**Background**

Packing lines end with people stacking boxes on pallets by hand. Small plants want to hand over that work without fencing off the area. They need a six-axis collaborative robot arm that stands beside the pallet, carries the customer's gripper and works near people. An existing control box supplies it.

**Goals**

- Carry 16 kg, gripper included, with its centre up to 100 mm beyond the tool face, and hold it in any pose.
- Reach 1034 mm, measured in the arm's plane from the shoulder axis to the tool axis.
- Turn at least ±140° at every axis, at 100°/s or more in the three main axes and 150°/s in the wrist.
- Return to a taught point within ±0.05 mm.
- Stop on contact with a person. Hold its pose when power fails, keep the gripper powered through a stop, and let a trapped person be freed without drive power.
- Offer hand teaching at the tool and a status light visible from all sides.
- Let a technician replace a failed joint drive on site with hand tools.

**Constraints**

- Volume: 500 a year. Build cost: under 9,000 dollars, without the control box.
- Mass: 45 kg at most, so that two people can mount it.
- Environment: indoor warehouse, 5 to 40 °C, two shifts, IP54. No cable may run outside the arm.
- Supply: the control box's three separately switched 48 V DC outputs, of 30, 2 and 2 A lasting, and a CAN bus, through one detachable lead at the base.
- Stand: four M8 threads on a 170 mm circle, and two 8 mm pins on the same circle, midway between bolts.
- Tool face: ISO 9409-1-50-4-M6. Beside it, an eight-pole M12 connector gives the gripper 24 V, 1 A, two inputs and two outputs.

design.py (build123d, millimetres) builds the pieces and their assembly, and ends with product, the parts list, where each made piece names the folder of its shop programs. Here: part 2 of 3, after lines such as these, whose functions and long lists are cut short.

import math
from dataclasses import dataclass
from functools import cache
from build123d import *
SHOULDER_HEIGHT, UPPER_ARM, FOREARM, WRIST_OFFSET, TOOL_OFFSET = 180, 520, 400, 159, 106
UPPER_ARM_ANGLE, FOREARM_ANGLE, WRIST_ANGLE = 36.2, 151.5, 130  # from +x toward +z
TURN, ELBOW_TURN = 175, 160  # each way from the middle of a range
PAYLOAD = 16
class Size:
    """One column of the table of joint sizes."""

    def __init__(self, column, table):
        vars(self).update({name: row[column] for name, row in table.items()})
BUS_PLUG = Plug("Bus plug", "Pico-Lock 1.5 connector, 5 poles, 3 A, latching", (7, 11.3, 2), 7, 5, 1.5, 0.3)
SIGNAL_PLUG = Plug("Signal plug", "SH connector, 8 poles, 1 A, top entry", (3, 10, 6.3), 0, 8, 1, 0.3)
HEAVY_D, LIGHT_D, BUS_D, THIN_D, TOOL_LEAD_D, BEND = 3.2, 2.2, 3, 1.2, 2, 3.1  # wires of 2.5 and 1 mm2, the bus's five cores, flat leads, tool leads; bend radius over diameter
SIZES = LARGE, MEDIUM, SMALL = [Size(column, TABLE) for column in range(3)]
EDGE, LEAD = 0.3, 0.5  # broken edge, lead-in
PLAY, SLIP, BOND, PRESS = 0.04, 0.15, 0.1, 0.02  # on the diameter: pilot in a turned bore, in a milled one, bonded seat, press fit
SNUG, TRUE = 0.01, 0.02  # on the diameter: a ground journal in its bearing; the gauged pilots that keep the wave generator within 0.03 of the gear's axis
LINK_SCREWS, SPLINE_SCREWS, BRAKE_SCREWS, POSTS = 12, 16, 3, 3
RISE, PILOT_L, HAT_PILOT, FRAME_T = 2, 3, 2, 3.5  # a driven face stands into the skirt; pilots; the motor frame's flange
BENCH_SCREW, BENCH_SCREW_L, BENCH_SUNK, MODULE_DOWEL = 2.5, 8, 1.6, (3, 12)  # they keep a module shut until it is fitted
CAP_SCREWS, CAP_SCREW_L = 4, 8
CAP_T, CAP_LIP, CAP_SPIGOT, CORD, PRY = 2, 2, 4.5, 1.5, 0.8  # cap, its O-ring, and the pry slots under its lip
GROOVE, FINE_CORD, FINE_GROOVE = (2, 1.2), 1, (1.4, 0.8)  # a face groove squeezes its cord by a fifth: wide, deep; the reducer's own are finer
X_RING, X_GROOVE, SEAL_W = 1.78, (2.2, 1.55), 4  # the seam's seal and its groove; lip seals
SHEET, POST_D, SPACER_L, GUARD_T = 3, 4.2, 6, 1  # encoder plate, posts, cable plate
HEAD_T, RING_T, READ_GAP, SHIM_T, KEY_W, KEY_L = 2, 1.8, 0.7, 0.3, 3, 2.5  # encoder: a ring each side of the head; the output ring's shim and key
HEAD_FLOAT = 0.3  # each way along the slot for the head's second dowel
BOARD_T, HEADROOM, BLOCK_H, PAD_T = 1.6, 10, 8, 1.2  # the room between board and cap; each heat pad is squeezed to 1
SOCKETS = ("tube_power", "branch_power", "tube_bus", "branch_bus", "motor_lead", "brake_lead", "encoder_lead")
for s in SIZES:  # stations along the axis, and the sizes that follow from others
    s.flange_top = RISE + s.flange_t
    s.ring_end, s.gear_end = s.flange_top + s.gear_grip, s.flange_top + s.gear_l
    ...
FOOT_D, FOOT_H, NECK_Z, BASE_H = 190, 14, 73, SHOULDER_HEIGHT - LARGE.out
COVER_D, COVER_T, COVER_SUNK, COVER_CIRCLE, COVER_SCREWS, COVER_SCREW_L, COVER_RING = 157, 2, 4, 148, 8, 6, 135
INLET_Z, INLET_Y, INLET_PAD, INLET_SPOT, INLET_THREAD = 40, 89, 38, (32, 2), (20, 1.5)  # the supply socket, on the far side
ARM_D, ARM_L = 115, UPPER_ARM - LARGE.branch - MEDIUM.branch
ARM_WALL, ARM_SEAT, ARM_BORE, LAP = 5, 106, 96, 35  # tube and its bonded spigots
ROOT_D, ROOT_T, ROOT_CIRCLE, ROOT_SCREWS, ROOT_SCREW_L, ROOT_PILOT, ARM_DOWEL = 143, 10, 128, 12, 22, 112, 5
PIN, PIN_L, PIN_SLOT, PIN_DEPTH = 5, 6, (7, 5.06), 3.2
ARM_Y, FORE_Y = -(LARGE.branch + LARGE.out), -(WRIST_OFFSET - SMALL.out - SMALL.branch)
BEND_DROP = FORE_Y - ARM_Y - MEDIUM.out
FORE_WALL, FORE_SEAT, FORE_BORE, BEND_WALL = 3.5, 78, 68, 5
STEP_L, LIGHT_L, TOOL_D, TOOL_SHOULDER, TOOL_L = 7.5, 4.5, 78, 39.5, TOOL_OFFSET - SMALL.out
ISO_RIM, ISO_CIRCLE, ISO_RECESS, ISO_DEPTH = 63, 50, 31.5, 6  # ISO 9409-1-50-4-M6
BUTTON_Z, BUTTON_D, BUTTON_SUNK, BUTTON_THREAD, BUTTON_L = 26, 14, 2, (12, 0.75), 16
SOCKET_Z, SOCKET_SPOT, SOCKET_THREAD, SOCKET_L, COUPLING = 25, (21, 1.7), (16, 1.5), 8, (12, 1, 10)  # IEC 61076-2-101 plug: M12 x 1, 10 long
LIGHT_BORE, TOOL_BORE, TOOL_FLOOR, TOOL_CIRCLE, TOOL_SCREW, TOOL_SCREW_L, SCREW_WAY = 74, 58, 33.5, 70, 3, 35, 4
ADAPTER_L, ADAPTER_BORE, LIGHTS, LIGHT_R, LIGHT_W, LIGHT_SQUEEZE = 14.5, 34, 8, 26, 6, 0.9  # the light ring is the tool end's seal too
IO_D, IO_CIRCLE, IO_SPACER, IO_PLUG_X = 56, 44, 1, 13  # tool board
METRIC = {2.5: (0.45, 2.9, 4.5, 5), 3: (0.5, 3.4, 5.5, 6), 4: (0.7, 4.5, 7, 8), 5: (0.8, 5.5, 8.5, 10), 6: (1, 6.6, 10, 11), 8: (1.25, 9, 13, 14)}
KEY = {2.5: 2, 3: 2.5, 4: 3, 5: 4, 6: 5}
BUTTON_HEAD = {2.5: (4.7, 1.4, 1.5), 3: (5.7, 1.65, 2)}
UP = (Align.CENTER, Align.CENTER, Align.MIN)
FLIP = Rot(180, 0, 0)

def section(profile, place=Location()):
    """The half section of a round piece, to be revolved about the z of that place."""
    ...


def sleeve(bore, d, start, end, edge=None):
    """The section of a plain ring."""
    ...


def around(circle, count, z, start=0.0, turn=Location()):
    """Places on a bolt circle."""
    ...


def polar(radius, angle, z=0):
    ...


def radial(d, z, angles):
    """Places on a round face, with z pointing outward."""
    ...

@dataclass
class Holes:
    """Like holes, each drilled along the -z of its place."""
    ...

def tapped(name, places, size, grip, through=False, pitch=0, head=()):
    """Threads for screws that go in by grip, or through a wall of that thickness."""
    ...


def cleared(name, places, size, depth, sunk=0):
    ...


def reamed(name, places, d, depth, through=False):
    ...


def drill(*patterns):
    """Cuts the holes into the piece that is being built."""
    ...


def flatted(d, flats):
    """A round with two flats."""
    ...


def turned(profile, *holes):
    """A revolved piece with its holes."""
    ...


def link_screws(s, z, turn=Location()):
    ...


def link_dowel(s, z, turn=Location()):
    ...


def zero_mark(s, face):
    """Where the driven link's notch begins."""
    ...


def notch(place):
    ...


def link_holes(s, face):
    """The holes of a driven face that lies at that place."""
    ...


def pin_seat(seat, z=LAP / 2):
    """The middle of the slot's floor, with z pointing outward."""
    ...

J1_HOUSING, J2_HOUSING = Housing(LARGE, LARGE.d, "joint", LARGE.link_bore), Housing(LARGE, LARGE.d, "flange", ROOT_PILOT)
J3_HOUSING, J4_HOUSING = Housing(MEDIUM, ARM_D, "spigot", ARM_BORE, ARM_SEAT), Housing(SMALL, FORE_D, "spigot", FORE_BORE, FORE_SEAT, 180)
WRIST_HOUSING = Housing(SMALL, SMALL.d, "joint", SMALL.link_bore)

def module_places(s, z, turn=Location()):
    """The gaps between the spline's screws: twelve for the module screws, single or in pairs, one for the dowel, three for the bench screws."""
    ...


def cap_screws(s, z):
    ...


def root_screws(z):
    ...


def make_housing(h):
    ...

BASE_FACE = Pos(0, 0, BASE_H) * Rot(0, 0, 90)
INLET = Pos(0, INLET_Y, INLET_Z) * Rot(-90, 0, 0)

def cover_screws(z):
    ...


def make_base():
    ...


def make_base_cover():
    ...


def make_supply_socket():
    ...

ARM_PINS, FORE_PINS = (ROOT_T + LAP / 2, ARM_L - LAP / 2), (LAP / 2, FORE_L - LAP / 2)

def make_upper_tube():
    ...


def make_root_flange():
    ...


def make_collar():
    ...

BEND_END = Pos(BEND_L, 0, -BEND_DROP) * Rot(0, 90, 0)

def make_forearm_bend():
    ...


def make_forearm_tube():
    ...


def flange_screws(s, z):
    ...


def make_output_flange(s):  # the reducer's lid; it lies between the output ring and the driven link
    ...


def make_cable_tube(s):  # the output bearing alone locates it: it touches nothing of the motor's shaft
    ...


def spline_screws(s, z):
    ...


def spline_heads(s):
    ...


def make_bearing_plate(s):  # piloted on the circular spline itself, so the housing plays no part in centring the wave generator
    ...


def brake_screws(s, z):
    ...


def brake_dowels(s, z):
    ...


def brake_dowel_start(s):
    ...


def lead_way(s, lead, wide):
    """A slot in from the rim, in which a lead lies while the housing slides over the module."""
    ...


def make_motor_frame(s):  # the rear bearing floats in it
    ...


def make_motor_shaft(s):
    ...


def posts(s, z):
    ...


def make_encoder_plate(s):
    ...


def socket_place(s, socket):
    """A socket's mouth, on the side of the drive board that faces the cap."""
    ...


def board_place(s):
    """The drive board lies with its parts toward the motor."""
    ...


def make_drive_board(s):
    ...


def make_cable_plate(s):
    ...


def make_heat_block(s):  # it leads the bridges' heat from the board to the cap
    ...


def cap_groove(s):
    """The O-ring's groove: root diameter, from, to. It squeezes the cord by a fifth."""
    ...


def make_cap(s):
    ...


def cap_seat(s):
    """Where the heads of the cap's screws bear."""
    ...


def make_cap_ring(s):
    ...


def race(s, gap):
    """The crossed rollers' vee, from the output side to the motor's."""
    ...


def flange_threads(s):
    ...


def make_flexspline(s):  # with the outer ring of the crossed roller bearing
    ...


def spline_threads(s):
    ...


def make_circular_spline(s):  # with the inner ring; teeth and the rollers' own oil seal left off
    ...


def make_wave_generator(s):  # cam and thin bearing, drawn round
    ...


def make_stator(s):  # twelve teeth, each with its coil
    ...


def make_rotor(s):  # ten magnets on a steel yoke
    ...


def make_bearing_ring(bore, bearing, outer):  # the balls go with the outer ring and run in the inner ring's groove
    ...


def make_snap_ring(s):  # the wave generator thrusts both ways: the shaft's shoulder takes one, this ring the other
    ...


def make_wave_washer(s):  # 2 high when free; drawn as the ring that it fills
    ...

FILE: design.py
def make_brake(s):  # pressure plate, armature and coil body
    start, bore = s.frame_end, s.shaft_d + 5
    with BuildPart() as brake:
        revolve(section([(bore, start), (s.brake_d, start, EDGE), (s.brake_d, s.brake_end, LEAD), (bore, s.brake_end), (bore, start + 4.5), (s.disc_d + 1, start + 4.5),
                         (s.disc_d + 1, start + 1.5), (bore, start + 1.5)]))
        extrude(Pos(0, 0, start) * lead_way(s, s.motor_lead, s.lead_way), amount=s.brake_l, dir=(0, 0, 1), mode=Mode.SUBTRACT)
        drill(cleared("screws", brake_screws(s, s.brake_end), s.brake_screw, s.brake_l), Holes("dowels", brake_dowels(s, s.brake_end), s.brake_dowel[0] + BOND, s.brake_l, through=True))
    return brake.part


def make_brake_disc(s):  # the hub and the disc that floats on it, drawn as one
    start, hub = s.frame_end + 1, s.shaft_d + 4
    with BuildPart() as disc:
        revolve(section([(0, start), (hub, start), (hub, start + 0.7), (s.disc_d, start + 0.7), (s.disc_d, start + 3.3), (hub, start + 3.3), (hub, start + 8), (0, start + 8)]))
        extrude(Pos(0, 0, start) * flatted(s.shaft_d - 0.2 + PLAY, s.brake_flats + PLAY), amount=8, mode=Mode.SUBTRACT)
    return disc.part


# The encoder is inductive and reads each ring all the way round, so run-out cancels and the brake's field does not disturb it; it allows 0.2 off centre, and 0.3 on each gap.
def make_motor_ring(s):
    bore, hub, disc = s.nose_d + TRUE, s.shaft_d + 3, s.shaft_end - RING_T
    return turned([(bore, s.tail, LEAD), (hub, s.tail), (hub, disc), (s.ring_d, disc), (s.ring_d, s.shaft_end), (bore, s.shaft_end)])


def make_output_ring(s):  # piloted on the cable tube and keyed to it; a shim, chosen on the bench, sets its gap
    start, hub, disc = s.head_z + SHIM_T, s.tube_d + 5, s.tube_end - RING_T
    with BuildPart() as ring:
        revolve(section([(s.tube_d, start, LEAD), (hub, start), (hub, disc), (s.ring_d, disc), (s.ring_d, s.tube_end), (s.tube_d, s.tube_end)]))
        with Locations((s.tube_bore / 2 + 0.2, 0, disc)):
            Box(4, KEY_W - PLAY, RING_T, align=(Align.MIN, Align.CENTER, Align.MIN))
    return ring.part


def make_shim(s):  # DIN 988
    return turned(sleeve(s.tube_d, s.shim_d, 0, SHIM_T))


def make_read_head(s):  # two dowels locate it on the motor frame: one in a round hole, the other in a slot that points at that hole
    top, fit = s.head_z + HEAD_T, s.brake_dowel[0] + PLAY
    hole, slot = brake_dowels(s, top)
    with BuildPart() as head:
        with BuildSketch(Plane.XY.offset(s.head_z)):
            Circle(s.head_d / 2)
            with Locations([p * Pos(-s.brake_circle / 4, 0) for p in brake_screws(s, 0) + brake_dowels(s, 0)]):
                SlotCenterToCenter(s.brake_circle / 2, 2 * s.brake_screw + 1)
            Circle(s.shim_d / 2 + 1, mode=Mode.SUBTRACT)
        extrude(amount=HEAD_T)
        drill(cleared("screws", brake_screws(s, top), s.brake_screw, HEAD_T), Holes("dowel", [hole], fit, HEAD_T, through=True))
        with BuildSketch(Plane(slot.position, hole.position - slot.position, (0, 0, 1))):
            SlotOverall(fit + 2 * HEAD_FLOAT, fit)
        extrude(amount=-HEAD_T, mode=Mode.SUBTRACT)
    return head.part


def make_lip_seal(bore, d):  # pressed into its seat; the lip faces +z, and is stretched onto the shaft
    d, bore = d + 0.2, bore - 0.6
    return turned([(d, 0, EDGE), (d, SEAL_W), (d - 2, SEAL_W), (d - 2, 1.2), (bore + 3, 1.2), (bore + 2, SEAL_W - 0.5), (bore, SEAL_W - 0.5), (bore, SEAL_W - 1.5), (bore + 1.2, 0)])


def make_seam_seal(s):  # an X-ring on the output flange's neck; the skirt runs on it
    middle, z, half, lobe, waist = s.neck_d + X_GROOVE[1], RISE + X_GROOVE[0] / 2, X_RING / 2, 0.3 * X_RING, 0.35 * X_RING
    side = [Vector(half, 0.2 - half), Vector(half, -lobe), Vector(waist, 0), Vector(half, lobe), Vector(half, half - 0.2)]
    return turned([(middle + 2 * p.X, z + p.Y) for k in range(4) for p in [corner.rotate(Axis.Z, 90 * k) for corner in side]])


def tube_wires(s):
    """Diameter and place in the cable tube of the drive rail, its return and the bus."""
    (plug, d, *_), spot = s.tube_power, lambda socket, y: (socket_place(s, socket) * Pos(BEND * socket[1], y, -s.board_top)).position
    return [(d, spot(s.tube_power, y)) for _, y in plug.pins()] + [(BUS_D, spot(s.tube_bus, 0))]


BUSH_SPAN = (RISE - PILOT_L - 1.5, RISE + 4)


def make_grommet(s):  # slit to each hole; it grips the wires at the output, so that they twist in the tube and not at a plug
    (start, end), foot, d = BUSH_SPAN, RISE - PILOT_L, s.tube_bore + 0.2
    return turned([(0, start), (d + 4, start, EDGE), (d + 4, foot), (d, foot), (d, end, LEAD), (0, end)],
                  *[Holes("wire", [Pos(-at.X, -at.Y, end)], wire, end - start, through=True) for wire, at in tube_wires(s)])


def make_heat_pad(s):
    with BuildPart() as pad:
        Box(*s.block[:2], PAD_T)
    return pad.part


def o_ring_bore(s):
    return math.floor(cap_groove(s)[0])


def make_o_ring(bore, cord=CORD):
    with BuildPart() as ring:
        Torus((bore + cord) / 2, cord / 2)
    return ring.part


@cache
def make_plug(plug):
    with BuildPart() as body:
        Box(*plug.size, align=(Align.MAX, Align.CENTER, Align.MIN))
        chamfer(body.edges().filter_by(Axis.X).group_by(Axis.Z)[-1].sort_by(Axis.Y)[0], 1)
    return body.part


@cache
def make_cap_screw(size, length):  # ISO 4762
    with BuildPart() as screw:
        revolve(section([(0, -length), (size, -length, 0.12 * size), (size, 0), (METRIC[size][2], 0), (METRIC[size][2], size, 0.1 * size), (0, size)]))
        with BuildSketch(Plane.XY.offset(size)):
            RegularPolygon(KEY[size] / 2, 6, major_radius=False)
        extrude(amount=-0.55 * size, mode=Mode.SUBTRACT)
    return screw.part


@cache
def make_button_screw(size, length):  # ISO 7380
    d, high, key = BUTTON_HEAD[size]
    with BuildPart() as screw:
        with BuildSketch(Plane.XZ):
            with BuildLine():
                Polyline((0.6 * key, high), (0, high), (0, -length), (0.38 * size, -length), (size / 2, 0.12 * size - length), (size / 2, 0), (d / 2, 0), (d / 2, 0.15 * high))
                RadiusArc((d / 2, 0.15 * high), (0.6 * key, high), -0.55 * d)
            make_face()
        revolve()
        with BuildSketch(Plane.XY.offset(high)):
            RegularPolygon(key / 2, 6, major_radius=False)
        extrude(amount=-0.65 * high, mode=Mode.SUBTRACT)
    return screw.part


def make_dowel(d, length):  # ISO 2338
    return turned([(0, 0), (d, 0, 0.1 * d), (d, length, 0.1 * d), (0, length)])


def make_post(s):
    return turned(sleeve(3, POST_D, 0, s.post_l))


def make_spacer():
    with BuildPart() as spacer:
        with BuildSketch():
            RegularPolygon(5.5 / 2, 6, major_radius=False)
        extrude(amount=SPACER_L)
        revolve(section([(0, 0), (3, 0), (3, -6, EDGE), (0, -6)]))
        revolve(section(sleeve(0, 3, 1, SPACER_L)), mode=Mode.SUBTRACT)
    return spacer.part


# ================================================================ tool end
TOOL_SEAT, IO_Z = -STEP_L - LIGHT_L, -ADAPTER_L - IO_SPACER - BOARD_T
TOOL_HEADS, TOOL_DOWEL = TOOL_SCREW + 0.5 - TOOL_SHOULDER, polar(TOOL_CIRCLE / 2 - 2, 105, TOOL_SEAT)
(BUTTON,), (TOOL_SOCKET,) = radial(TOOL_D, -BUTTON_Z, [0]), radial(TOOL_D, -SOCKET_Z, [180])
TOOL_FACE = Rot(0, 0, -90)  # the adapter's driven face


def tool_screws(z):
    """Between the link screws, clear of the ways for the light, the button and the socket."""
    return [p for k, p in enumerate(around(TOOL_CIRCLE, LINK_SCREWS, z, 0, FLIP)) if k % 3]


def io_screws(z):
    return around(IO_CIRCLE, 4, z, 180 / LIGHTS, FLIP)


def tool_adapter_profile():
    s, floor = SMALL, RISE - PILOT_L - 1
    return [(ADAPTER_BORE, -ADAPTER_L, LEAD), (TOOL_BORE - PLAY, -ADAPTER_L, EDGE), (TOOL_BORE - PLAY, TOOL_SEAT), (LIGHT_BORE - BOND, TOOL_SEAT, EDGE), (LIGHT_BORE - BOND, -STEP_L),
            (s.d, -STEP_L, "R", 1), (s.d, 0, EDGE), (s.boss_d, 0), (s.boss_d, RISE, EDGE), (s.link_bore, RISE, LEAD), (s.link_bore, floor), (ADAPTER_BORE, floor, LEAD)]


def tool_adapter_holes():
    return link_holes(SMALL, TOOL_FACE) + [
        tapped("tool screws", [p * FLIP for p in tool_screws(RISE)], TOOL_SCREW, RISE + STEP_L, through=True),
        tapped("board screws", io_screws(-ADAPTER_L), 2.5, 8 - BOARD_T - IO_SPACER), reamed("tool dowel", [TOOL_DOWEL * FLIP], 3 - PRESS, 4.5)]


def make_tool_adapter():
    with BuildPart() as adapter:
        revolve(section(tool_adapter_profile()))
        with BuildSketch(Plane.XY.offset(-ADAPTER_L)):  # ways for the light
            with PolarLocations((LIGHT_R + SMALL.d / 2) / 2, LIGHTS):
                SlotCenterToCenter(SMALL.d / 2 - LIGHT_R, LIGHT_W)
        extrude(amount=ADAPTER_L - STEP_L - 1, mode=Mode.SUBTRACT)
        with BuildSketch(Plane.XY.offset(-ADAPTER_L)):  # the tool screws pass the light ring's seat, and are threaded in the full step
            with Locations([p * FLIP * Pos(SCREW_WAY / 2, 0) for p in tool_screws(0)]):
                SlotCenterToCenter(SCREW_WAY, SCREW_WAY)
        extrude(amount=ADAPTER_L - STEP_L, mode=Mode.SUBTRACT)
        add(notch(zero_mark(SMALL, TOOL_FACE)), mode=Mode.SUBTRACT)
        drill(*tool_adapter_holes())
    return adapter.part


LIGHT_SPAN = (TOOL_SEAT - LIGHT_SQUEEZE / 2, LIGHT_SQUEEZE / 2 - STEP_L)


def make_light_ring():
    return turned(sleeve(LIGHT_BORE, TOOL_D, *LIGHT_SPAN))


def tool_flange_profile():
    return [(0, ISO_DEPTH - TOOL_L), (ISO_RECESS, ISO_DEPTH - TOOL_L), (ISO_RECESS, -TOOL_L, LEAD), (ISO_RIM, -TOOL_L, LEAD), (ISO_RIM, -TOOL_SHOULDER), (TOOL_D, -TOOL_SHOULDER, LEAD),
            (TOOL_D, TOOL_SEAT, EDGE), (TOOL_BORE, TOOL_SEAT, EDGE), (TOOL_BORE, -TOOL_FLOOR), (0, -TOOL_FLOOR)]


def tool_flange_holes():
    return [cleared("tool screws", tool_screws(-TOOL_SHOULDER), TOOL_SCREW, TOOL_SHOULDER + TOOL_SEAT, TOOL_SHOULDER + TOOL_HEADS),
            tapped("ISO 9409 threads", around(ISO_CIRCLE, 4, -TOOL_L, 45, FLIP), 6, 6.5), reamed("ISO 9409 pin", around(ISO_CIRCLE, 1, -TOOL_L, 0, FLIP), 6, 7),
            reamed("tool dowel", [TOOL_DOWEL], 3, 4.5),
            tapped("button", [BUTTON], BUTTON_THREAD[0], 12, True, BUTTON_THREAD[1], (BUTTON_D + 2, BUTTON_SUNK)),
            tapped("socket", [TOOL_SOCKET], SOCKET_THREAD[0], 12, True, SOCKET_THREAD[1], SOCKET_SPOT)]


def make_tool_flange():
    return turned(tool_flange_profile(), *tool_flange_holes())


def make_button():
    d = BUTTON_THREAD[0]
    with BuildPart() as button:
        revolve(section([(0, -BUTTON_L), (d, -BUTTON_L, LEAD), (d, 0), (BUTTON_D, 0), (BUTTON_D, 1.5, LEAD), (d - 1.5, 1.5), (d - 1.5, 0.5), (d - 2.5, 0.5), (d - 2.5, 1.8, EDGE), (0, 1.8)]))
        with Locations(around(d + 2, 2, -BUTTON_L, 90)):  # spanner flats on its tail
            Box(4, d, 5, align=UP, mode=Mode.SUBTRACT)
    return button.part


def make_tool_socket():  # the lead's coupling nut screws onto the thread that stands out; the hexagon seats on its own seal
    (mount, _), (d, _, length), hexagon = SOCKET_THREAD, COUPLING, 5
    with BuildPart() as socket:
        with BuildSketch():
            RegularPolygon(mount / 2 + 1, 6, major_radius=False)
        extrude(amount=hexagon)
        revolve(section([(0, -SOCKET_L), (mount, -SOCKET_L, 1), (mount, 0), (d, 0), (d, hexagon + length, LEAD), (d - 3, hexagon + length), (d - 3, hexagon), (0, hexagon)]))
        with Locations(around(5.5, 7, hexagon) + [Pos(0, 0, hexagon)]):
            Cylinder(0.4, 6, align=UP)
    return socket.part


def tool_plug_place():
    """The bus plug on the tool board; its lead comes down from the grommet and bends across the axis."""
    at = tube_wires(SMALL)[2][1]
    angle = math.degrees(math.atan2(-at.Y, -at.X))
    return TOOL_FACE * polar(at.length - BEND * BUS_D, angle, IO_Z + BOARD_T)


def make_tool_board():
    return turned(sleeve(0, IO_D, 0, BOARD_T), Holes("screws", io_screws(0), 2.7, BOARD_T, through=True))


def make_board_washer():
    return turned(sleeve(2.7, 5, 0, IO_SPACER))


# ================================================================ where the links stand
def toward(angle):
    return Vector(math.cos(math.radians(angle)), 0, math.sin(math.radians(angle)))


def frame(origin, x, z):
    return Location(Plane(origin, x, z))


BACK = Vector(0, 1, 0)
ARM, FORE, WRIST, TOOL = toward(UPPER_ARM_ANGLE), toward(FOREARM_ANGLE), toward(WRIST_ANGLE), toward(WRIST_ANGLE + 90)
SHOULDER_AT = Vector(0, ARM_Y, SHOULDER_HEIGHT)
ELBOW_AT = SHOULDER_AT + ARM * UPPER_ARM
J4_AT = ELBOW_AT + BACK * (FORE_Y - ARM_Y) + FORE * FOREARM
J5_AT = J4_AT - BACK * (SMALL.out + SMALL.branch)
J6_AT = J5_AT + WRIST * (SMALL.out + SMALL.branch)


@dataclass(eq=False)
class Joint:
    name: str
    size: Size
    housing: Location  # the frame of all that the housing carries
    output: Location  # the same origin and axis, turned with the driven link; in the middle of the range its x lies against the housing's
    housing_body: str
    output_body: str


def joint(name, size, centre, branch, cap, output, *bodies):
    seam = centre - cap * size.out
    return Joint(name, size, frame(seam, branch, cap), output or frame(seam, -branch, cap), *bodies)


J1 = joint("J1 base", LARGE, Vector(0, 0, SHOULDER_HEIGHT), -BACK, Vector(0, 0, 1), BASE_FACE, "shoulder", "base")
J2 = joint("J2 shoulder", LARGE, SHOULDER_AT, ARM, -BACK, J1.housing * J1_HOUSING.face, "upper arm", "shoulder")
J3 = joint("J3 elbow", MEDIUM, ELBOW_AT, -ARM, -BACK, frame(ELBOW_AT + BACK * MEDIUM.out, FORE, -BACK), "upper arm", "forearm")
J6 = joint("J6 tool", SMALL, J6_AT, -WRIST, -TOOL, None, "wrist 2", "tool end")
J5 = joint("J5 wrist 2", SMALL, J5_AT, BACK, -WRIST, J6.housing * WRIST_HOUSING.face, "wrist 1", "wrist 2")
J4 = joint("J4 wrist 1", SMALL, J4_AT, -FORE, BACK, J5.housing * WRIST_HOUSING.face, "forearm", "wrist 1")
JOINTS = [J1, J2, J3, J4, J5, J6]
UPPER, LOWER, END = J2.housing * J2_HOUSING.face, J3.output * BEND_END, J6.output * TOOL_FACE.inverse()
PIN_PLACES = [UPPER * pin_seat(ARM_SEAT, z) for z in ARM_PINS] + [LOWER * pin_seat(FORE_SEAT, z) for z in FORE_PINS]


# ================================================================ what each joint is built from
@dataclass
class Item:
    piece: str
    shape: Part
    listing: dict
    carrier: str = "housing"  # or "output", "rotor"
    places: tuple = (Location(),)


WHITE, ORANGE = "#f1f1f1 paint", "#fe5a3c paint"
# The castings are used as cast: their walls bear under 20 MPa, and their threads are long enough for 140 MPa metal
CAST, BAR, PLATE, STEEL = "aluminium A356", "aluminium 6061-T6", "aluminium 5052-H32", "steel C45"
FLANGES = {LARGE: (STEEL, "nickel"), MEDIUM: (BAR, "aluminium"), SMALL: (BAR, "aluminium")}  # output flanges are light where J2 has to lift them


def made(piece, material, finish):
    return {"folder": piece.lower().replace(" ", "_"), "material": material, "finish": finish}


def bought(name, finish, material, grams, **more):
    return {"bought": name, "finish": finish, "material": material, "grams": grams, **more}


def o_ring(bore, cord=CORD):
    return {"bought": f"ORING {bore}x{cord}", "material": "rubber NBR"}


def connector(plug):
    return bought(plug.name, plug.finish, "PA6", plug.grams)


def female(holes):
    return [{"male": False, "d": holes.thread, "pitch": holes.pitch, "from": list(p.position), "to": list((p * Pos(0, 0, -holes.thread_depth)).position)} for p in holes.places]


def male(d, pitch, length):
    return [{"male": True, "d": d, "pitch": pitch, "from": [0, 0, 0], "to": [0, 0, -length]}]

@cache
def kit(s):
    items = {}

    def item(role, shape, listing, *where, piece=None):
        """piece: the name of one that several sizes or places share."""
        piece = piece or f"{s.name} {role}"
        items[role] = Item(piece, shape, made(piece, *listing) if isinstance(listing, tuple) else listing, *where)

    def screws(role, size, length, places, carrier="housing"):
        item(role, make_cap_screw(size, length), {"bought": f"ISO4762 M{size}x{length}", "finish": "blackened steel"}, carrier, places)

    def button_screws(role, size, length, places, carrier="housing", shared=True):
        item(role, make_button_screw(size, length), {"bought": f"ISO7380 M{size}x{length}"}, carrier, places, piece=role.capitalize() * shared)

    def dowels(role, d, length, places, carrier="housing", shared=False):
        item(role, make_dowel(d, length), {"bought": f"ISO2338 {d}x{length}"}, carrier, places, piece=role.capitalize() * shared)

    def bearing(role, sizes, station):
        name = f"BEARING {sizes[0]}" if sizes[0] == 6805 else f"ball bearing {sizes[0]}-2RS {s.shaft_d} x {sizes[1]} x {sizes[2]}"
        for ring, carrier in (("inner", "rotor"), ("outer", "housing")):
            shape = make_bearing_ring(s.shaft_d, sizes, ring == "outer")
            item(f"{role} {ring} ring", shape, bought(name, "steel", "bearing steel 100Cr6", round(shape.volume * 0.0056)), carrier, [Pos(0, 0, station)])

    def lip_seal(role, sizes, carrier, place):
        item(role, make_lip_seal(*sizes), bought(f"rotary lip seal {sizes[0]} x {sizes[1]} x {SEAL_W}", "black rubber", "rubber NBR", round(sizes[1] / 10)), carrier, [place])

    reducer = f"strain wave reducer, hat type with crossed roller bearing, size {s.gear}, ratio {s.ratio}"
    motor = f"frameless brushless motor {s.stator_d} x {s.stack}, 48 V, {s.motor_nm} N m at {s.motor_rpm} rpm, {s.motor_amps} A, {s.peak_amps} A peak"
    brake = f"power-off holding brake {s.brake_d} x {s.brake_l}, 48 V {s.brake_watts} W to lift, 24 V to hold, {s.brake_nm} N m"
    encoder = f"dual absolute inductive ring encoder {s.head_d}, 20 bit, 3.3 V"
    frame_places = module_places(s, s.seat)
    block, long, wide = Pos(0, s.block[2], s.board_top + HEADROOM / 2), *s.block[:2]

    item("flexspline", make_flexspline(s), bought(reducer, "steel", "alloy steel 42CrMo4", s.gear_grams[0], threads=female(flange_threads(s))), "output")
    item("circular spline", make_circular_spline(s), bought(reducer, "blackened steel", "alloy steel 42CrMo4", s.gear_grams[1], threads=female(spline_threads(s))))
    item("wave generator", make_wave_generator(s), bought(reducer, "steel", "bearing steel 100Cr6", s.gear_grams[2]), "rotor")
    item("hat O-ring", make_o_ring(s.hat_ring, FINE_CORD), o_ring(s.hat_ring, FINE_CORD), "output", [Pos(0, 0, s.flange_top + FINE_GROOVE[1] / 2)])
    item("spline O-ring", make_o_ring(s.spline_ring, FINE_CORD), o_ring(s.spline_ring, FINE_CORD), "housing", [Pos(0, 0, s.gear_end - FINE_GROOVE[1] / 2)])
    item("output flange", make_output_flange(s), FLANGES[s], "output")
    button_screws("flange screw", BENCH_SCREW, BENCH_SCREW_L, flange_screws(s, RISE + BENCH_SUNK), "output")
    item("face O-ring", make_o_ring(s.face_ring), o_ring(s.face_ring), "output", [Pos(0, 0, RISE + GROOVE[1] / 2)])
    item("cable tube", make_cable_tube(s), (STEEL, "blackened steel"), "output")
    screws("spline screw", s.gear_screw, s.spline_screw_l, spline_screws(s, spline_heads(s)))
    screws("link screw", s.gear_screw, s.link_screw_l, link_screws(s, s.ring_end), "output")
    dowels("link dowel", s.dowel, 2 * s.dowel + 2, link_dowel(s, RISE - s.dowel - 1.5), "output")
    item("seam seal", make_seam_seal(s), bought(f"X-ring rotary seal {s.neck_d} x {X_RING}", "black rubber", "rubber NBR", round(s.neck_d / 100, 1)), "output")
    lip_seal("nose seal", s.nose_seal, "output", Pos(0, 0, s.hub_end - SEAL_W))
    lip_seal("shaft seal", s.shaft_seal, "housing", Pos(0, 0, s.gear_end + SEAL_W) * FLIP)
    item("grommet", make_grommet(s), bought(f"slit strain relief grommet {s.tube_bore}, three holes", "black rubber", "rubber NBR", round(s.tube_bore / 6)), "output")
    item("bearing plate", make_bearing_plate(s), (BAR, "aluminium"))
    item("motor frame", make_motor_frame(s), (BAR, "aluminium"))
    item("motor shaft", make_motor_shaft(s), (STEEL, "blackened steel"), "rotor")
    item("stator", make_stator(s), bought(motor, "copper", "copper", s.motor_grams[0]))
    item("rotor", make_rotor(s), bought(motor, "steel", "mild steel S235", s.motor_grams[1]), "rotor")
    bearing("front bearing", s.front, s.front_z)
    item("snap ring", make_snap_ring(s), bought(f"snap ring without lugs for a {s.shaft_d} mm shaft, {s.snap[1]} x {s.snap[2]}", "blackened steel", "spring steel",
         round(math.prod(s.snap) / 40, 1), flexible=True), "rotor")
    bearing("rear bearing", s.rear, s.back_wall)
    item("wave washer", make_wave_washer(s), bought(f"wave washer for a {s.rear[1]} mm bearing", "steel", "spring steel", round(s.rear[1] ** 2 / 2600, 1)), "housing", [Pos(0, 0, s.back_wall + s.rear[2])])
    button_screws("frame screw", BENCH_SCREW, BENCH_SCREW_L, frame_places[2])
    dowels("module dowel", *MODULE_DOWEL, module_places(s, s.frame_start - MODULE_DOWEL[0] - 1.5)[1], shared=True)
    screws("module screw", s.module_screw, s.module_screw_l, module_places(s, s.deck)[0])
    item("brake", make_brake(s), bought(brake, "zinc steel", "mild steel S235", s.brake_grams[0]))
    item("brake disc", make_brake_disc(s), bought(brake, "dark grey paint", "mild steel S235", s.brake_grams[1]), "rotor")
    screws("brake screw", s.brake_screw, s.brake_screw_l, brake_screws(s, s.head_z + HEAD_T))
    dowels("brake dowel", *s.brake_dowel, brake_dowels(s, brake_dowel_start(s)))
    item("encoder plate", make_encoder_plate(s), (PLATE, "aluminium"), "housing", [Pos(0, 0, s.brake_end)])
    item("motor encoder ring", make_motor_ring(s), bought(encoder, "#1f6b3a plastic", BAR, round(s.ring_d ** 2 / 400)), "rotor")
    item("output encoder ring", make_output_ring(s), bought(encoder, "#1f6b3a plastic", BAR, round(s.ring_d ** 2 / 300)), "output")
    item("encoder shim", make_shim(s), bought(f"shim ring DIN 988 {s.tube_d} x {s.shim_d} x {SHIM_T}", "steel", "spring steel", round(s.shim_d ** 2 / 1100, 1)), "output", [Pos(0, 0, s.head_z)])
    item("encoder read head", make_read_head(s), bought(encoder, "#1f6b3a plastic", BAR, round(s.head_d ** 2 / 300)))
    item("board post", make_post(s), {"bought": f"STANDOFF M3x{s.post_l}"}, "housing", posts(s, s.brake_end))
    item("drive board", make_drive_board(s), ("FR4", "#1f6b3a plastic"), "housing", [board_place(s)])
    for role in SOCKETS:
        socket = getattr(s, role)
        item(role, make_plug(socket[0]), connector(socket[0]), "housing", [socket_place(s, socket)], piece=socket[0].piece)
    button_screws("board screw", 3, 6, posts(s, s.board_top)[:1])
    item("board spacer", make_spacer(), bought(f"hexagon spacer M3 x {SPACER_L}, male and female", "brass", "brass C360", 1.5,
         threads=male(3, 0.5, 6) + [{"male": False, "d": 3, "pitch": 0.5, "from": [0, 0, SPACER_L], "to": [0, 0, 1]}]), "housing", posts(s, s.board_top)[1:], piece="Board spacer")
    item("cable plate", make_cable_plate(s), (PLATE, "aluminium"), "housing", [Pos(0, 0, s.board_top + SPACER_L)])
    button_screws("cable plate screw", 3, 5, posts(s, s.board_top + SPACER_L + GUARD_T)[1:])
    item("heat block", make_heat_block(s), (BAR, "aluminium"), "housing", [block])
    item("heat pad", make_heat_pad(s), bought(f"self-adhesive thermal pad {long} x {wide} x {PAD_T}, 5 W/mK, insulating", "#8fa3b8 plastic", "silicone", round(long * wide / 300, 1)),
         "housing", [block * Pos(0, 0, side * (HEADROOM + BLOCK_H) / 4) for side in (-1, 1)])
    item("cap", make_cap(s), (BAR, WHITE))
    item("O-ring", make_o_ring(cap_groove(s)[0]), o_ring(o_ring_bore(s)), "housing", [Pos(0, 0, sum(cap_groove(s)[1:]) / 2)])
    item("cap ring", make_cap_ring(s), (BAR, ORANGE))
    button_screws("cap screw", s.cap_screw, CAP_SCREW_L, cap_screws(s, cap_seat(s)), shared=False)
    return items


@cache
def stock_list():
    """Every copy in the joints, from the base out: its piece, joint, role and place."""
    return [(item.piece, j, role, (j.output if item.carrier == "output" else j.housing) * place) for j in JOINTS for role, item in kit(j.size).items() for place in item.places]


def fitted(piece):
    return [place * kit(j.size)[role].shape for name, j, role, place in stock_list() if name == piece]


def copies(piece, count, before=0):
    return [f"{piece}-{before + k + 1}" for k in range(count)]


def names(j, *roles):
    """The names of that joint's copies of these items."""
    alike = lambda role: [row for row in stock_list() if row[0] == kit(j.size)[role].piece]
    return [f"{piece}-{k + 1}" for role in roles for k, (piece, where, what, _) in enumerate(alike(role)) if (where, what) == (j, role)]


def joint_joins(j):
    # Glue is epoxy on stator and rotor; on bearing, brake hub and encoder rings it is a retaining compound that a puller parts; the heat pads stick by themselves
    # A plug is drawn with its socket as one piece: the socket is soldered, and the plug comes and goes with its cable
    pairs = [("stator", "motor frame", "glue"), ("rotor", "motor shaft", "glue"), ("wave generator", "motor shaft", "press"), ("brake disc", "motor shaft", "glue"),
             ("motor encoder ring", "motor shaft", "glue"), ("output encoder ring", "cable tube", "glue"), ("front bearing outer ring", "bearing plate", "glue"),
             ("snap ring", "motor shaft", "snap"), ("cable tube", "output flange", "press"), ("front bearing inner ring", "motor shaft", "press"), ("rear bearing inner ring", "motor shaft", "press"),
             ("nose seal", "output flange", "press"), ("shaft seal", "bearing plate", "press"), ("grommet", "output flange", "press"),
             ("module dowel", "bearing plate", "press"), ("brake dowel", "motor frame", "press"), ("board post", "encoder plate", "press"), ("heat pad", "heat block", "glue"),
             *[(socket, "drive board", "solder") for socket in SOCKETS]]
    return [[copy, *names(j, second), how] for first, second, how in pairs for copy in names(j, first)] + [
        [names(j, "heat pad")[0], *names(j, "drive board"), "glue"], [*names(j, "link dowel"), DRIVEN[j], "press"]]


HOUSINGS = dict(zip(JOINTS, ("J1 housing-1", "J2 housing-1", "Elbow housing-1", "J4 housing-1", "Wrist housing-1", "Wrist housing-2")))
DRIVEN = dict(zip(JOINTS, ("Base-1", "J1 housing-1", "Forearm bend-1", "Wrist housing-1", "Wrist housing-2", "Tool adapter-1")))


# ================================================================ order of assembly
def put(what, way=None, travel=0):
    return {"put": what, **({"from": list(way), "travel": travel} if way else {})}


def group(name, *steps):
    return {"group": name, "steps": list(steps)}


def cap_way(j):
    return Plane(j.housing).z_dir


def module(j):
    """On the bench: the closed joint, from output flange to encoder."""
    s, up = j.size, cap_way(j)
    of = lambda *roles: names(j, *roles)
    rings = lambda role: of(f"{role} bearing inner ring", f"{role} bearing outer ring")
    return [group(f"{j.name} output", put(of("output flange")), put(of("cable tube"), up, 40), put(of("nose seal"), up, s.end), put(of("grommet"), -up, 15), put(of("seam seal"), -up, 15)),
            group(f"{j.name} shaft", put(of("motor shaft")), put(of("rotor"), up, s.out), put(rings("front"), -up, s.out), put(of("snap ring"), -up, 40),
                  put(rings("rear"), up, s.out)),
            group(f"{j.name} input", put(of("bearing plate")), put(of("module dowel"), up, 15), put([f"@{j.name} shaft"], up, s.out), put(of("shaft seal"), -up, 50), put(of("wave generator"), -up, 40)),
            group(f"{j.name} frame", put(of("motor frame")), put(of("stator"), -up, s.out), put(of("brake dowel"), up, 15)),
            group(f"{j.name} encoder plate", put(of("encoder plate")), put(of("board post"), -up, 25)),
            group(f"{j.name} module", put(of("flexspline", "circular spline")), put(of("hat O-ring"), -up, 10), put(of("spline O-ring"), up, 10),
                  put([f"@{j.name} output"], -up, s.end), put(of("flange screw"), -up, 20), put([f"@{j.name} input"], up, s.end), put(of("spline screw"), up, s.out + 20),
                  put(of("wave washer"), up, 50), put([f"@{j.name} frame"], up, s.out + 10), put(of("frame screw"), up, s.out + 20), put(of("brake", "brake disc"), up, 50),
                  put(of("motor encoder ring"), up, 30), put([f"@{j.name} encoder plate"], up, 30), put(of("encoder read head"), up, 30), put(of("brake screw"), up, 50),
                  put(of("encoder shim"), up, 30), put(of("output encoder ring"), up, 30), put(of("face O-ring"), -up, 15))]


def onto_link(j):
    """The module is screwed to the face that it drives."""
    up = cap_way(j)
    return [put(names(j, "link dowel"), up, 15), put([f"@{j.name} module"], up, 20), put(names(j, "link screw"), up, j.size.end)]


def under_cap(j):
    """With the housing over the module: its screws, then the drive board. Every plug is on the board's open side."""
    s, up = j.size, cap_way(j)
    lower, upper = names(j, "heat pad")
    return [put(names(j, "module screw"), up, s.end - s.seat + 20),
            group(f"{j.name} board", put(names(j, "drive board")), put(names(j, *SOCKETS), up, 15), put([lower], up, 15), put(names(j, "heat block"), up, 15), put([upper], up, 15)),
            put([f"@{j.name} board"], up, 40), put(names(j, "board screw", "board spacer"), up, 40), put(names(j, "cable plate"), up, 30), put(names(j, "cable plate screw"), up, 30)]


def close_cap(j):
    up = cap_way(j)
    return [group(f"{j.name} cap", put(names(j, "cap")), put(names(j, "O-ring"), -up, 10)),
            put([f"@{j.name} cap"], up, 20), put(names(j, "cap ring"), up, 20), put(names(j, "cap screw"), up, 20)]


def cross_pin(k):
    return put([f"Cross pin-{k + 1}"], Plane(PIN_PLACES[k]).z_dir, 15)


# ================================================================ cables
def run(body, place, *points):
    """Points and directions of a cable, given in the frame of that place."""
    return [[body, list((place * Pos(p)).position), list((place * Pos(Vector(p) + Vector(way).normalized())).position - (place * Pos(p)).position)] for p, way in points]


def turn(corner, before, after, radius):
    """A quarter bend at that corner."""
    corner, before, after = Vector(corner), Vector(before), Vector(after)
    return [(corner - before * radius, before), (corner + (after - before) * radius * (1 - math.sqrt(0.5)), before + after), (corner + after * radius, after)]


def backward(points):
    return [[body, at, [-v for v in way]] for body, at, way in points[::-1]]


ALONG, DOWN, ABREAST = Vector(1, 0, 0), Vector(0, 0, -1), (0, -6, 6)


def leaving(socket, y=0):
    """A wire from its plug's mouth round the bend that turns it down, in the socket's frame."""
    plug, d = socket[:2]
    return turn((BEND * d, y, max(plug.size[2] / 2, d / 2 + 0.6)), ALONG, DOWN, BEND * d)


def from_board(j, side, k):
    """Wire k of the harness (drive rail, return, bus) leaves its plug on the tube's or the branch's side; the two power sockets are each other's mates."""
    socket = getattr(j.size, f"{side}_{'bus' if k == 2 else 'power'}")
    return run(j.housing_body, j.housing * socket_place(j.size, socket), *leaving(socket, 0 if k == 2 else socket[0].pins()[k if side == "tube" else 1 - k][1]))


def at_grommet(j, k):
    at = tube_wires(j.size)[k][1]
    return Vector(-at.X, -at.Y, BUSH_SPAN[0])


def through_tube(j, k):
    """From a drive board's inner plug down the cable tube, where it twists, and out through the grommet."""
    s, at = j.size, tube_wires(j.size)[k][1]
    twist = Plane(j.housing).x_dir.get_signed_angle(-Plane(j.output).x_dir, cap_way(j))
    top, bottom = s.brake_end - 8, BUSH_SPAN[1] + 4
    lay = [point for n in range(5) for point in run(j.housing_body, j.housing * Rot(0, 0, twist * n / 4), (
        (at.X, at.Y, top + (bottom - top) * n / 4), Vector(-at.Y, at.X, 0) * math.radians(twist) * (0 < n < 4) + DOWN * (top - bottom)))]
    return from_board(j, "tube", k) + lay[:-1] + run(j.output_body, j.output, *[(at_grommet(j, k) - DOWN * up, DOWN) for up in (bottom - BUSH_SPAN[0], 0)])


def through_branch(j, k, toward=None):
    """From a drive board's outer plug down beside the motor, and out along the branch: in line with that point, or side by side."""
    s = j.size
    aim = (j.housing.inverse() * Pos(toward)).position if toward else Vector(0, ABREAST[k], s.out)
    return from_board(j, "branch", k) + run(j.housing_body, j.housing, *turn((s.drop_x + 1.5 * BUS_D * (k == 2), aim.Y, aim.Z), DOWN, ALONG, BEND * HEAVY_D))


def harness(k):
    """Wire k's lengths, from the supply socket to J6, each with its diameter."""
    into = lambda j, other: through_tube(j, k) + backward(through_branch(other, k, (j.output * Pos(at_grommet(j, k))).position))
    first, third = at_grommet(J1, k), at_grommet(J3, k)
    inlet = run("base", BASE_FACE, *turn((first.X, first.Y, INLET_Z - BASE_H + first.X), DOWN, ALONG, 20), ((INLET_Y - 14, first.Y, INLET_Z - BASE_H + first.X), ALONG))
    upper = run("upper arm", UPPER, ((ABREAST[k], 0, ARM_L / 2), -DOWN))
    lower = run("forearm", J3.output, *turn((third.X, third.Y, third.X - BEND_DROP), DOWN, ALONG, BEND_DROP / 2))
    lengths = [(LARGE, through_tube(J1, k) + inlet), (LARGE, into(J2, J1)), (LARGE, through_branch(J2, k) + upper + backward(through_branch(J3, k))),
               (MEDIUM, through_tube(J3, k) + lower + backward(through_branch(J4, k))), (SMALL, into(J4, J5)), (SMALL, into(J5, J6))]
    return [(tube_wires(s)[k][0], points) for s, points in lengths]


def to_tool_board():
    """The bus's last length: from J6 through the grommet to its latching plug."""
    return through_tube(J6, 2) + backward(run("tool end", END * tool_plug_place(), *turn((BEND * BUS_D, 0, BUS_D / 2 + 0.6), ALONG, -DOWN, BEND * BUS_D)))


def lead(j, socket, finish, radius, start=None):
    """A flat lead goes over the board's notch, and in beneath the board to that radius; there it ends, or turns down to start."""
    s, (plug, d, rim, angle, heading) = j.size, socket
    level, bend = s.head_z + (HEAD_T / 2 if start is None else 2.5), BEND * d
    if heading != angle:  # it falls straight into its slot
        below = [((radius, 0, s.frame_end), DOWN), ((radius, 0, start), DOWN)]
    else:
        below = turn((rim, 0, level), DOWN, -ALONG, bend) + ([((radius, 0, level), -ALONG)] if start is None else [*turn((radius, 0, level), -ALONG, DOWN, bend), ((radius, 0, start), DOWN)])
    return {"d": d, "finish": finish, "through": run(j.housing_body, j.housing * socket_place(s, socket), *leaving(socket)) + run(j.housing_body, j.housing * Rot(0, 0, angle), *below)}


def leads(j):
    """From the drive board to motor, brake and encoder."""
    s = j.size
    return [lead(j, s.motor_lead, "blue plastic", s.lead_r, s.stack_end + s.coil), lead(j, s.brake_lead, "yellow plastic", s.lead_r, s.brake_end),
            lead(j, s.encoder_lead, "white plastic", (s.brake_circle + 2 * s.brake_screw + 1) / 2)]


def tool_plugs():
    """For the button and the tool socket, under the tool board."""
    return [p * Pos(SIGNAL_PLUG.size[0] / 2, -IO_PLUG_X / 2, 0) for p in around(2 * IO_PLUG_X, 2, IO_Z, 0, FLIP)]


def tool_lead(angle, back, z):
    """From the back of the button or the tool socket to the tool board, in a loop that lets the flange stand off while it is plugged in."""
    bend = IO_PLUG_X / 2
    far, low = 3 * bend, IO_Z - SIGNAL_PLUG.size[2] - bend
    return {"d": TOOL_LEAD_D, "finish": "white plastic", "through": run(
        "tool end", END * Rot(0, 0, angle), ((back, 0, z), -ALONG), *turn((0, 0, low), -ALONG, BACK, bend), *turn((0, far, low), BACK, ALONG, bend),
        *turn((IO_PLUG_X, far, low), ALONG, -BACK, bend)[1:], *turn((IO_PLUG_X, bend, low), -BACK, -DOWN, bend)[1:])}


if __name__ == "__main__":
    pin = make_dowel(PIN, PIN_L)
    wrist_housing = make_housing(WRIST_HOUSING)
    washer = make_board_washer()
    assembly = Compound(children=[
        Location() * make_base(),  # Base-1
        Pos(0, 0, COVER_SUNK - COVER_T) * make_base_cover(),  # Base cover-1
        Pos(0, 0, COVER_SUNK + GROOVE[1] / 2) * make_o_ring(COVER_RING),  # Cover O-ring-1
        *[p * make_button_screw(3, COVER_SCREW_L) for p in cover_screws(COVER_SUNK - COVER_T)],  # Cover screw
        INLET * make_supply_socket(),  # Supply socket-1
        J1.housing * make_housing(J1_HOUSING),  # J1 housing-1
        J2.housing * make_housing(J2_HOUSING),  # J2 housing-1
        J3.housing * make_housing(J3_HOUSING),  # Elbow housing-1
        J4.housing * make_housing(J4_HOUSING),  # J4 housing-1
        *[j.housing * wrist_housing for j in (J5, J6)],  # Wrist housing
        UPPER * make_upper_tube(),  # Upper tube-1
        UPPER * make_root_flange(),  # Root flange-1
        UPPER * make_collar(),  # Collar-1
        *[UPPER * p * make_cap_screw(6, ROOT_SCREW_L) for p in root_screws(ROOT_T)],  # Root screw
        UPPER * Pos(-ROOT_CIRCLE / 2, 0, -ARM_DOWEL - 1.5) * make_dowel(ARM_DOWEL, 12),  # Tube dowel-1
        J3.output * make_forearm_bend(),  # Forearm bend-1
        LOWER * make_forearm_tube(),  # Forearm tube-1
        *[p * pin for p in PIN_PLACES],  # Cross pin
        END * make_tool_adapter(),  # Tool adapter-1
        END * make_light_ring(),  # Light ring-1
        END * make_tool_flange(),  # Tool flange-1
        END * TOOL_DOWEL * Pos(0, 0, -3.5) * make_dowel(3, 8),  # Tool dowel-1
        *[END * p * make_cap_screw(TOOL_SCREW, TOOL_SCREW_L) for p in tool_screws(TOOL_HEADS)],  # Tool screw
        END * BUTTON * Pos(0, 0, -BUTTON_SUNK) * make_button(),  # Teach button-1
        END * TOOL_SOCKET * Pos(0, 0, -SOCKET_SPOT[1]) * make_tool_socket(),  # Tool socket-1
        END * Pos(0, 0, IO_Z) * make_tool_board(),  # Tool board-1
        END * tool_plug_place() * make_plug(BUS_PLUG),  # Tool board plug-1
        *[END * p * make_plug(SIGNAL_PLUG) for p in tool_plugs()],  # Signal plug
        *[END * p * washer for p in io_screws(-ADAPTER_L)],  # Board washer
        *[END * p * make_cap_screw(2.5, 8) for p in io_screws(IO_Z)],  # Tool board screw
        *fitted("Shoulder flexspline"),  # Shoulder flexspline
        *fitted("Shoulder circular spline"),  # Shoulder circular spline
        *fitted("Shoulder wave generator"),  # Shoulder wave generator
        *fitted("Shoulder hat O-ring"),  # Shoulder hat O-ring
        *fitted("Shoulder spline O-ring"),  # Shoulder spline O-ring
        *fitted("Shoulder output flange"),  # Shoulder output flange
        *fitted("Shoulder face O-ring"),  # Shoulder face O-ring
        *fitted("Shoulder cable tube"),  # Shoulder cable tube
        *fitted("Shoulder spline screw"),  # Shoulder spline screw
        *fitted("Shoulder link screw"),  # Shoulder link screw
        *fitted("Shoulder link dowel"),  # Shoulder link dowel
        *fitted("Shoulder seam seal"),  # Shoulder seam seal
        *fitted("Shoulder nose seal"),  # Shoulder nose seal
        *fitted("Shoulder shaft seal"),  # Shoulder shaft seal
        *fitted("Shoulder grommet"),  # Shoulder grommet
        *fitted("Shoulder bearing plate"),  # Shoulder bearing plate
        *fitted("Shoulder motor frame"),  # Shoulder motor frame
        *fitted("Shoulder motor shaft"),  # Shoulder motor shaft
        *fitted("Shoulder stator"),  # Shoulder stator
        *fitted("Shoulder rotor"),  # Shoulder rotor
        *fitted("Shoulder front bearing inner ring"),  # Shoulder front bearing inner ring
        *fitted("Shoulder front bearing outer ring"),  # Shoulder front bearing outer ring
        *fitted("Shoulder snap ring"),  # Shoulder snap ring
        *fitted("Shoulder rear bearing inner ring"),  # Shoulder rear bearing inner ring
        *fitted("Shoulder rear bearing outer ring"),  # Shoulder rear bearing outer ring
        *fitted("Shoulder wave washer"),  # Shoulder wave washer
        *fitted("Shoulder module screw"),  # Shoulder module screw
        *fitted("Shoulder brake"),  # Shoulder brake
        *fitted("Shoulder brake disc"),  # Shoulder brake disc
        *fitted("Shoulder brake screw"),  # Shoulder brake screw
        *fitted("Shoulder brake dowel"),  # Shoulder brake dowel
        *fitted("Shoulder encoder plate"),  # Shoulder encoder plate
        *fitted("Shoulder motor encoder ring"),  # Shoulder motor encoder ring
        *fitted("Shoulder output encoder ring"),  # Shoulder output encoder ring
        *fitted("Shoulder encoder shim"),  # Shoulder encoder shim
        *fitted("Shoulder encoder read head"),  # Shoulder encoder read head
        *fitted("Shoulder board post"),  # Shoulder board post
        *fitted("Shoulder drive board"),  # Shoulder drive board
        *fitted("Shoulder motor plug"),  # Shoulder motor plug
        *fitted("Shoulder cable plate"),  # Shoulder cable plate
        *fitted("Shoulder heat block"),  # Shoulder heat block
        *fitted("Shoulder heat pad"),  # Shoulder heat pad
        *fitted("Shoulder cap"),  # Shoulder cap
        *fitted("Shoulder O-ring"),  # Shoulder O-ring
        *fitted("Shoulder cap ring"),  # Shoulder cap ring
        *fitted("Shoulder cap screw"),  # Shoulder cap screw
        *fitted("Elbow flexspline"),  # Elbow flexspline
        *fitted("Elbow circular spline"),  # Elbow circular spline
        *fitted("Elbow wave generator"),  # Elbow wave generator
        *fitted("Elbow hat O-ring"),  # Elbow hat O-ring
        *fitted("Elbow spline O-ring"),  # Elbow spline O-ring
        *fitted("Elbow output flange"),  # Elbow output flange
        *fitted("Elbow face O-ring"),  # Elbow face O-ring
        *fitted("Elbow cable tube"),  # Elbow cable tube
        *fitted("Elbow spline screw"),  # Elbow spline screw
        *fitted("Elbow link screw"),  # Elbow link screw
        *fitted("Elbow link dowel"),  # Elbow link dowel
        *fitted("Elbow seam seal"),  # Elbow seam seal
        *fitted("Elbow nose seal"),  # Elbow nose seal
        *fitted("Elbow shaft seal"),  # Elbow shaft seal
        *fitted("Elbow grommet"),  # Elbow grommet
        *fitted("Elbow bearing plate"),  # Elbow bearing plate
        *fitted("Elbow motor frame"),  # Elbow motor frame
        *fitted("Elbow motor shaft"),  # Elbow motor shaft
        *fitted("Elbow stator"),  # Elbow stator
        *fitted("Elbow rotor"),  # Elbow rotor
        *fitted("Elbow front bearing inner ring"),  # Elbow front bearing inner ring
        *fitted("Elbow front bearing outer ring"),  # Elbow front bearing outer ring
        *fitted("Elbow snap ring"),  # Elbow snap ring
        *fitted("Elbow rear bearing inner ring"),  # Elbow rear bearing inner ring
        *fitted("Elbow rear bearing outer ring"),  # Elbow rear bearing outer ring
        *fitted("Elbow wave washer"),  # Elbow wave washer
        *fitted("Elbow module screw"),  # Elbow module screw
        *fitted("Elbow brake"),  # Elbow brake
        *fitted("Elbow brake disc"),  # Elbow brake disc
        *fitted("Elbow brake screw"),  # Elbow brake screw
        *fitted("Elbow brake dowel"),  # Elbow brake dowel
        *fitted("Elbow encoder plate"),  # Elbow encoder plate
        *fitted("Elbow motor encoder ring"),  # Elbow motor encoder ring
        *fitted("Elbow output encoder ring"),  # Elbow output encoder ring
        *fitted("Elbow encoder shim"),  # Elbow encoder shim
        *fitted("Elbow encoder read head"),  # Elbow encoder read head
        *fitted("Elbow board post"),  # Elbow board post
        *fitted("Elbow drive board"),  # Elbow drive board
        *fitted("Elbow cable plate"),  # Elbow cable plate
        *fitted("Elbow heat block"),  # Elbow heat block
        *fitted("Elbow heat pad"),  # Elbow heat pad
        *fitted("Elbow cap"),  # Elbow cap
        *fitted("Elbow O-ring"),  # Elbow O-ring
        *fitted("Elbow cap ring"),  # Elbow cap ring
        *fitted("Elbow cap screw"),  # Elbow cap screw
        *fitted("Wrist flexspline"),  # Wrist flexspline
        *fitted("Wrist circular spline"),  # Wrist circular spline
        *fitted("Wrist wave generator"),  # Wrist wave generator
        *fitted("Wrist hat O-ring"),  # Wrist hat O-ring
        *fitted("Wrist spline O-ring"),  # Wrist spline O-ring
        *fitted("Wrist output flange"),  # Wrist output flange
        *fitted("Wrist face O-ring"),  # Wrist face O-ring
        *fitted("Wrist cable tube"),  # Wrist cable tube
        *fitted("Wrist spline screw"),  # Wrist spline screw
        *fitted("Wrist link screw"),  # Wrist link screw
        *fitted("Wrist link dowel"),  # Wrist link dowel
        *fitted("Wrist seam seal"),  # Wrist seam seal
        *fitted("Wrist nose seal"),  # Wrist nose seal
        *fitted("Wrist shaft seal"),  # Wrist shaft seal
        *fitted("Wrist grommet"),  # Wrist grommet
        *fitted("Wrist bearing plate"),  # Wrist bearing plate
        *fitted("Wrist motor frame"),  # Wrist motor frame
        *fitted("Wrist motor shaft"),  # Wrist motor shaft
        *fitted("Wrist stator"),  # Wrist stator
        *fitted("Wrist rotor"),  # Wrist rotor
        *fitted("Wrist front bearing inner ring"),  # Wrist front bearing inner ring
        *fitted("Wrist front bearing outer ring"),  # Wrist front bearing outer ring
        *fitted("Wrist snap ring"),  # Wrist snap ring
        *fitted("Wrist rear bearing inner ring"),  # Wrist rear bearing inner ring
        *fitted("Wrist rear bearing outer ring"),  # Wrist rear bearing outer ring
        *fitted("Wrist wave washer"),  # Wrist wave washer
        *fitted("Wrist module screw"),  # Wrist module screw
        *fitted("Wrist brake"),  # Wrist brake
        *fitted("Wrist brake disc"),  # Wrist brake disc
        *fitted("Wrist brake screw"),  # Wrist brake screw
        *fitted("Wrist brake dowel"),  # Wrist brake dowel
        *fitted("Wrist encoder plate"),  # Wrist encoder plate
        *fitted("Wrist motor encoder ring"),  # Wrist motor encoder ring
        *fitted("Wrist output encoder ring"),  # Wrist output encoder ring
        *fitted("Wrist encoder shim"),  # Wrist encoder shim
        *fitted("Wrist encoder read head"),  # Wrist encoder read head
        *fitted("Wrist board post"),  # Wrist board post
        *fitted("Wrist drive board"),  # Wrist drive board
        *fitted("Wrist cable plate"),  # Wrist cable plate
        *fitted("Wrist heat block"),  # Wrist heat block
        *fitted("Wrist heat pad"),  # Wrist heat pad
        *fitted("Wrist cap"),  # Wrist cap
        *fitted("Wrist O-ring"),  # Wrist O-ring
        *fitted("Wrist cap ring"),  # Wrist cap ring
        *fitted("Wrist cap screw"),  # Wrist cap screw
        *fitted("Flange screw"),  # Flange screw
        *fitted("Frame screw"),  # Frame screw
        *fitted("Module dowel"),  # Module dowel
        *fitted("Main power plug"),  # Main power plug
        *fitted("Bus plug"),  # Bus plug
        *fitted("Brake plug"),  # Brake plug
        *fitted("Encoder plug"),  # Encoder plug
        *fitted("Board screw"),  # Board screw
        *fitted("Board spacer"),  # Board spacer
        *fitted("Cable plate screw"),  # Cable plate screw
        *fitted("Power plug"),  # Power plug
        *fitted("Motor plug"),  # Motor plug
    ])

    pieces = {piece: made(piece, material, finish) for piece, material, finish in [
        ("Base", CAST, WHITE), ("Base cover", PLATE, "aluminium"), ("J1 housing", CAST, WHITE), ("J2 housing", CAST, WHITE), ("Elbow housing", CAST, WHITE),
        ("J4 housing", CAST, WHITE), ("Wrist housing", CAST, WHITE), ("Upper tube", BAR, WHITE), ("Root flange", BAR, "aluminium"),
        ("Collar", "TPU", "#b4b3b5 plastic"), ("Forearm bend", CAST, WHITE), ("Forearm tube", BAR, WHITE), ("Tool adapter", BAR, "aluminium"),
        ("Light ring", "silicone", "#e8ecee plastic"), ("Tool flange", BAR, "aluminium"), ("Tool board", "FR4", "#1f6b3a plastic")]}
    pieces |= {piece: {"bought": name} for piece, name in [
        ("Cover screw", f"ISO7380 M3x{COVER_SCREW_L}"), ("Root screw", f"ISO4762 M6x{ROOT_SCREW_L}"), ("Tube dowel", f"ISO2338 {ARM_DOWEL}x12"),
        ("Cross pin", f"ISO2338 {PIN}x{PIN_L}"), ("Tool dowel", "ISO2338 3x8"), ("Tool screw", f"ISO4762 M{TOOL_SCREW}x{TOOL_SCREW_L}"), ("Tool board screw", "ISO4762 M2.5x8")]}
    pieces |= {
        "Cover O-ring": o_ring(COVER_RING),
        "Supply socket": bought("M23 hybrid panel socket, 3 poles of 48 V 30 A, 60 A peak, and 5 of 3 A, IP67", "nickel", "brass C360", 70, threads=male(*INLET_THREAD, 14)),
        "Teach button": bought("12 mm push button, stainless, 24 V 0.1 A, IP65", "stainless steel", "stainless steel 304", 7, threads=male(*BUTTON_THREAD, BUTTON_L)),
        "Tool socket": bought("M12 A-coded panel connector, 8 pins, front mounting M16 x 1.5, 24 V 2 A, IP67", "nickel", "brass C360", 16, threads=male(*SOCKET_THREAD, SOCKET_L)),
        "Tool board plug": connector(BUS_PLUG),
        "Signal plug": connector(SIGNAL_PLUG),
        "Board washer": bought("nylon spacer washer 2.7 x 5 x 1", "white plastic", "PA6", 0.1)}
    pieces |= {item.piece: item.listing for s in SIZES for item in kit(s).values()}

    tool_screw_names = copies("Tool screw", len(tool_screws(0)))
    bodies = {
        "base": ["Base-1", "Base cover-1", "Cover O-ring-1", *copies("Cover screw", COVER_SCREWS), "Supply socket-1"],
        "shoulder": [],
        "upper arm": ["Upper tube-1", "Root flange-1", "Collar-1", *copies("Root screw", ROOT_SCREWS), "Tube dowel-1", *copies("Cross pin", 2)],
        "forearm": ["Forearm bend-1", "Forearm tube-1", *copies("Cross pin", 2, 2)],
        "wrist 1": [],
        "wrist 2": [],
        "tool end": ["Tool adapter-1", "Light ring-1", "Tool flange-1", "Tool dowel-1", *tool_screw_names, "Teach button-1", "Tool socket-1", "Tool board-1",
                     "Tool board plug-1", *copies("Signal plug", 2), *copies("Board washer", 4), *copies("Tool board screw", 4)]}
    for j in JOINTS:
        bodies[j.housing_body].append(HOUSINGS[j])
        for role, item in kit(j.size).items():
            bodies.setdefault({"housing": j.housing_body, "output": j.output_body, "rotor": f"{j.name} rotor"}[item.carrier], []).extend(names(j, role))

    # Each axis: the link that stands, the link that turns, its direction, how far the pose lies from the middle of its range, and that range each way.
    axes = {J1: ("base", "shoulder", Vector(0, 0, 1), 0, TURN), J2: ("shoulder", "upper arm", -BACK, UPPER_ARM_ANGLE - 90, TURN),
            J3: ("upper arm", "forearm", -BACK, FOREARM_ANGLE - UPPER_ARM_ANGLE, ELBOW_TURN), J4: ("forearm", "wrist 1", -BACK, WRIST_ANGLE - FOREARM_ANGLE, TURN),
            J5: ("wrist 1", "wrist 2", WRIST, -90, TURN), J6: ("wrist 2", "tool end", TOOL, 0, TURN)}
    station = lambda j, z: list((j.housing * Pos(0, 0, z)).position)
    up, down = Vector(0, 0, 1), Vector(0, 0, -1)

    product = {
        "name": "Six-axis collaborative robot arm, 16 kg",
        "yearly": 500,
        "pieces": pieces,
        "bodies": bodies,
        # Cap screws are class 12.9. The link screws of shoulder and elbow go 2.6 d into their castings, and take the reducers' full 9 and 4.5 N m; all others are
        # tightened as class 8.8. All are set with thread locker, which also seals the tool screws; the root flange's face gets flange sealant
        "joins": [join for j in JOINTS for join in joint_joins(j)] + [
            ["Root flange-1", "Upper tube-1", "glue"], ["Elbow housing-1", "Upper tube-1", "glue"],
            ["Tube dowel-1", "J2 housing-1", "press"], ["Tool dowel-1", "Tool adapter-1", "press"],
            ["Forearm bend-1", "Forearm tube-1", "glue"], ["J4 housing-1", "Forearm tube-1", "glue"],
            *[[name, "Upper tube-1", "press"] for name in copies("Cross pin", 2)], *[[name, "Forearm tube-1", "press"] for name in copies("Cross pin", 2, 2)],
            *[[name, "Tool board-1", "solder"] for name in ("Tool board plug-1", *copies("Signal plug", 2))]],
        "joints": [{"name": j.name, "type": "hinge", "on": on, "moves": moves, "at": station(j, race(j.size, 0)[1][1]), "axis": list(axis),
                    "range": [round(-half - pose, 1), round(half - pose, 1)]} for j, (on, moves, axis, pose, half) in axes.items()]
        + [{"name": f"{j.name} motor", "type": "hinge", "on": j.housing_body, "moves": f"{j.name} rotor", "at": station(j, j.size.stack_start), "axis": list(axes[j][2])} for j in JOINTS],

        # The circular spline is held and the flexspline is the output, which turns against the motor; in J1 and J2 the housing is what turns.
        "couples": [{"follows": f"{j.name} motor", "drive": j.name, "ratio": j.size.ratio * (1 if axes[j][1] == j.housing_body else -1),
                     "between": names(j, "wave generator", "flexspline"), "unit": True} for j in JOINTS],
        "drives": [{"joint": j.name, "by": names(j, "stator", "rotor"), "rated": j.size.rated, "peak": j.size.peak, "speed": j.size.speed, "brake": True} for j in JOINTS],
        "tools": [{"on": "Tool flange-1", "at": list(J6_AT + TOOL * TOOL_OFFSET), "payload_kg": PAYLOAD}],
        # Three rails come from the control box, which holds their breakers and the braking resistor. They pass the supply socket and go from board to board.
        # Drive rail, red and black: 48 V, 10 A in use, 30 A lasting, 60 A for seconds; 30 A breaker. 2.5 mm2 and XT60 plugs as far as J3, whose 15 A fuse guards
        #   the 1 mm2 and XT30 plugs of the wrist. It feeds the half bridges and nothing else, and ends at J6. Lifting 16 kg on J2 and J3 at full speed takes 27 A.
        # Control rail, a core of the green bus lead: 48 V, 1.2 A, 2 A fuse; a stop leaves it on. Each board steps it down to 3.3 V for controller, transceiver and encoder,
        #   the tool board also to 24 V, 1.5 A, for the lights and, behind a 2 A fuse, the tool socket. So a gripper keeps its load, and the joints are watched, through a stop.
        # Safety rail, another core: 48 V, 1.2 A to lift the brakes, then 24 V to hold them at a quarter of the heat; 2 A fuse. It alone feeds the brake coils and, stepped down
        #   to 12 V, the gate drivers; a turning motor cannot feed it. The other three cores are their return and the CAN pair, which the tool board terminates.
        # The stop button is on the control box's hand box. The drives slow down; after 0.5 s at most a two-channel relay opens the safety rail and the drive rail,
        #   so the gates die and all six brakes close, whatever the controllers do.
        # To free a person: a hold-to-run key on the box feeds the safety and control rails alone (from a battery if the mains are off). The chosen joint lifts its brake
        #   and shorts its winding, so that it moves by hand, damped, with no drive power.
        # Each motor: its board's three half bridges, by the blue lead, at 20, 9.5 or 4 A, and 28, 14 or 7 A peak. Each brake: its board's low-side switch, by the yellow lead.
        # Each encoder: SPI, by the white lead. Teach button and tool socket: the tool board, by a white lead each. The supply socket's third pole earths the arm.
        # The harness is loose, fine-stranded PTFE wires without a jacket. It twists in each cable tube, between the grommet and a tie through the cable plate; the ties aren't drawn
        "cables": [{"d": d, "finish": f"{colour} plastic", "through": points} for k, colour in enumerate(("red", "black", "green")) for d, points in harness(k)]
        + [{"d": BUS_D, "finish": "green plastic", "through": to_tool_board()}, *[cable for j in JOINTS for cable in leads(j)],
           tool_lead(0, TOOL_D / 2 - BUTTON_SUNK - BUTTON_L, -BUTTON_Z), tool_lead(180, TOOL_D / 2 - SOCKET_SPOT[1] - SOCKET_L, -SOCKET_Z)],
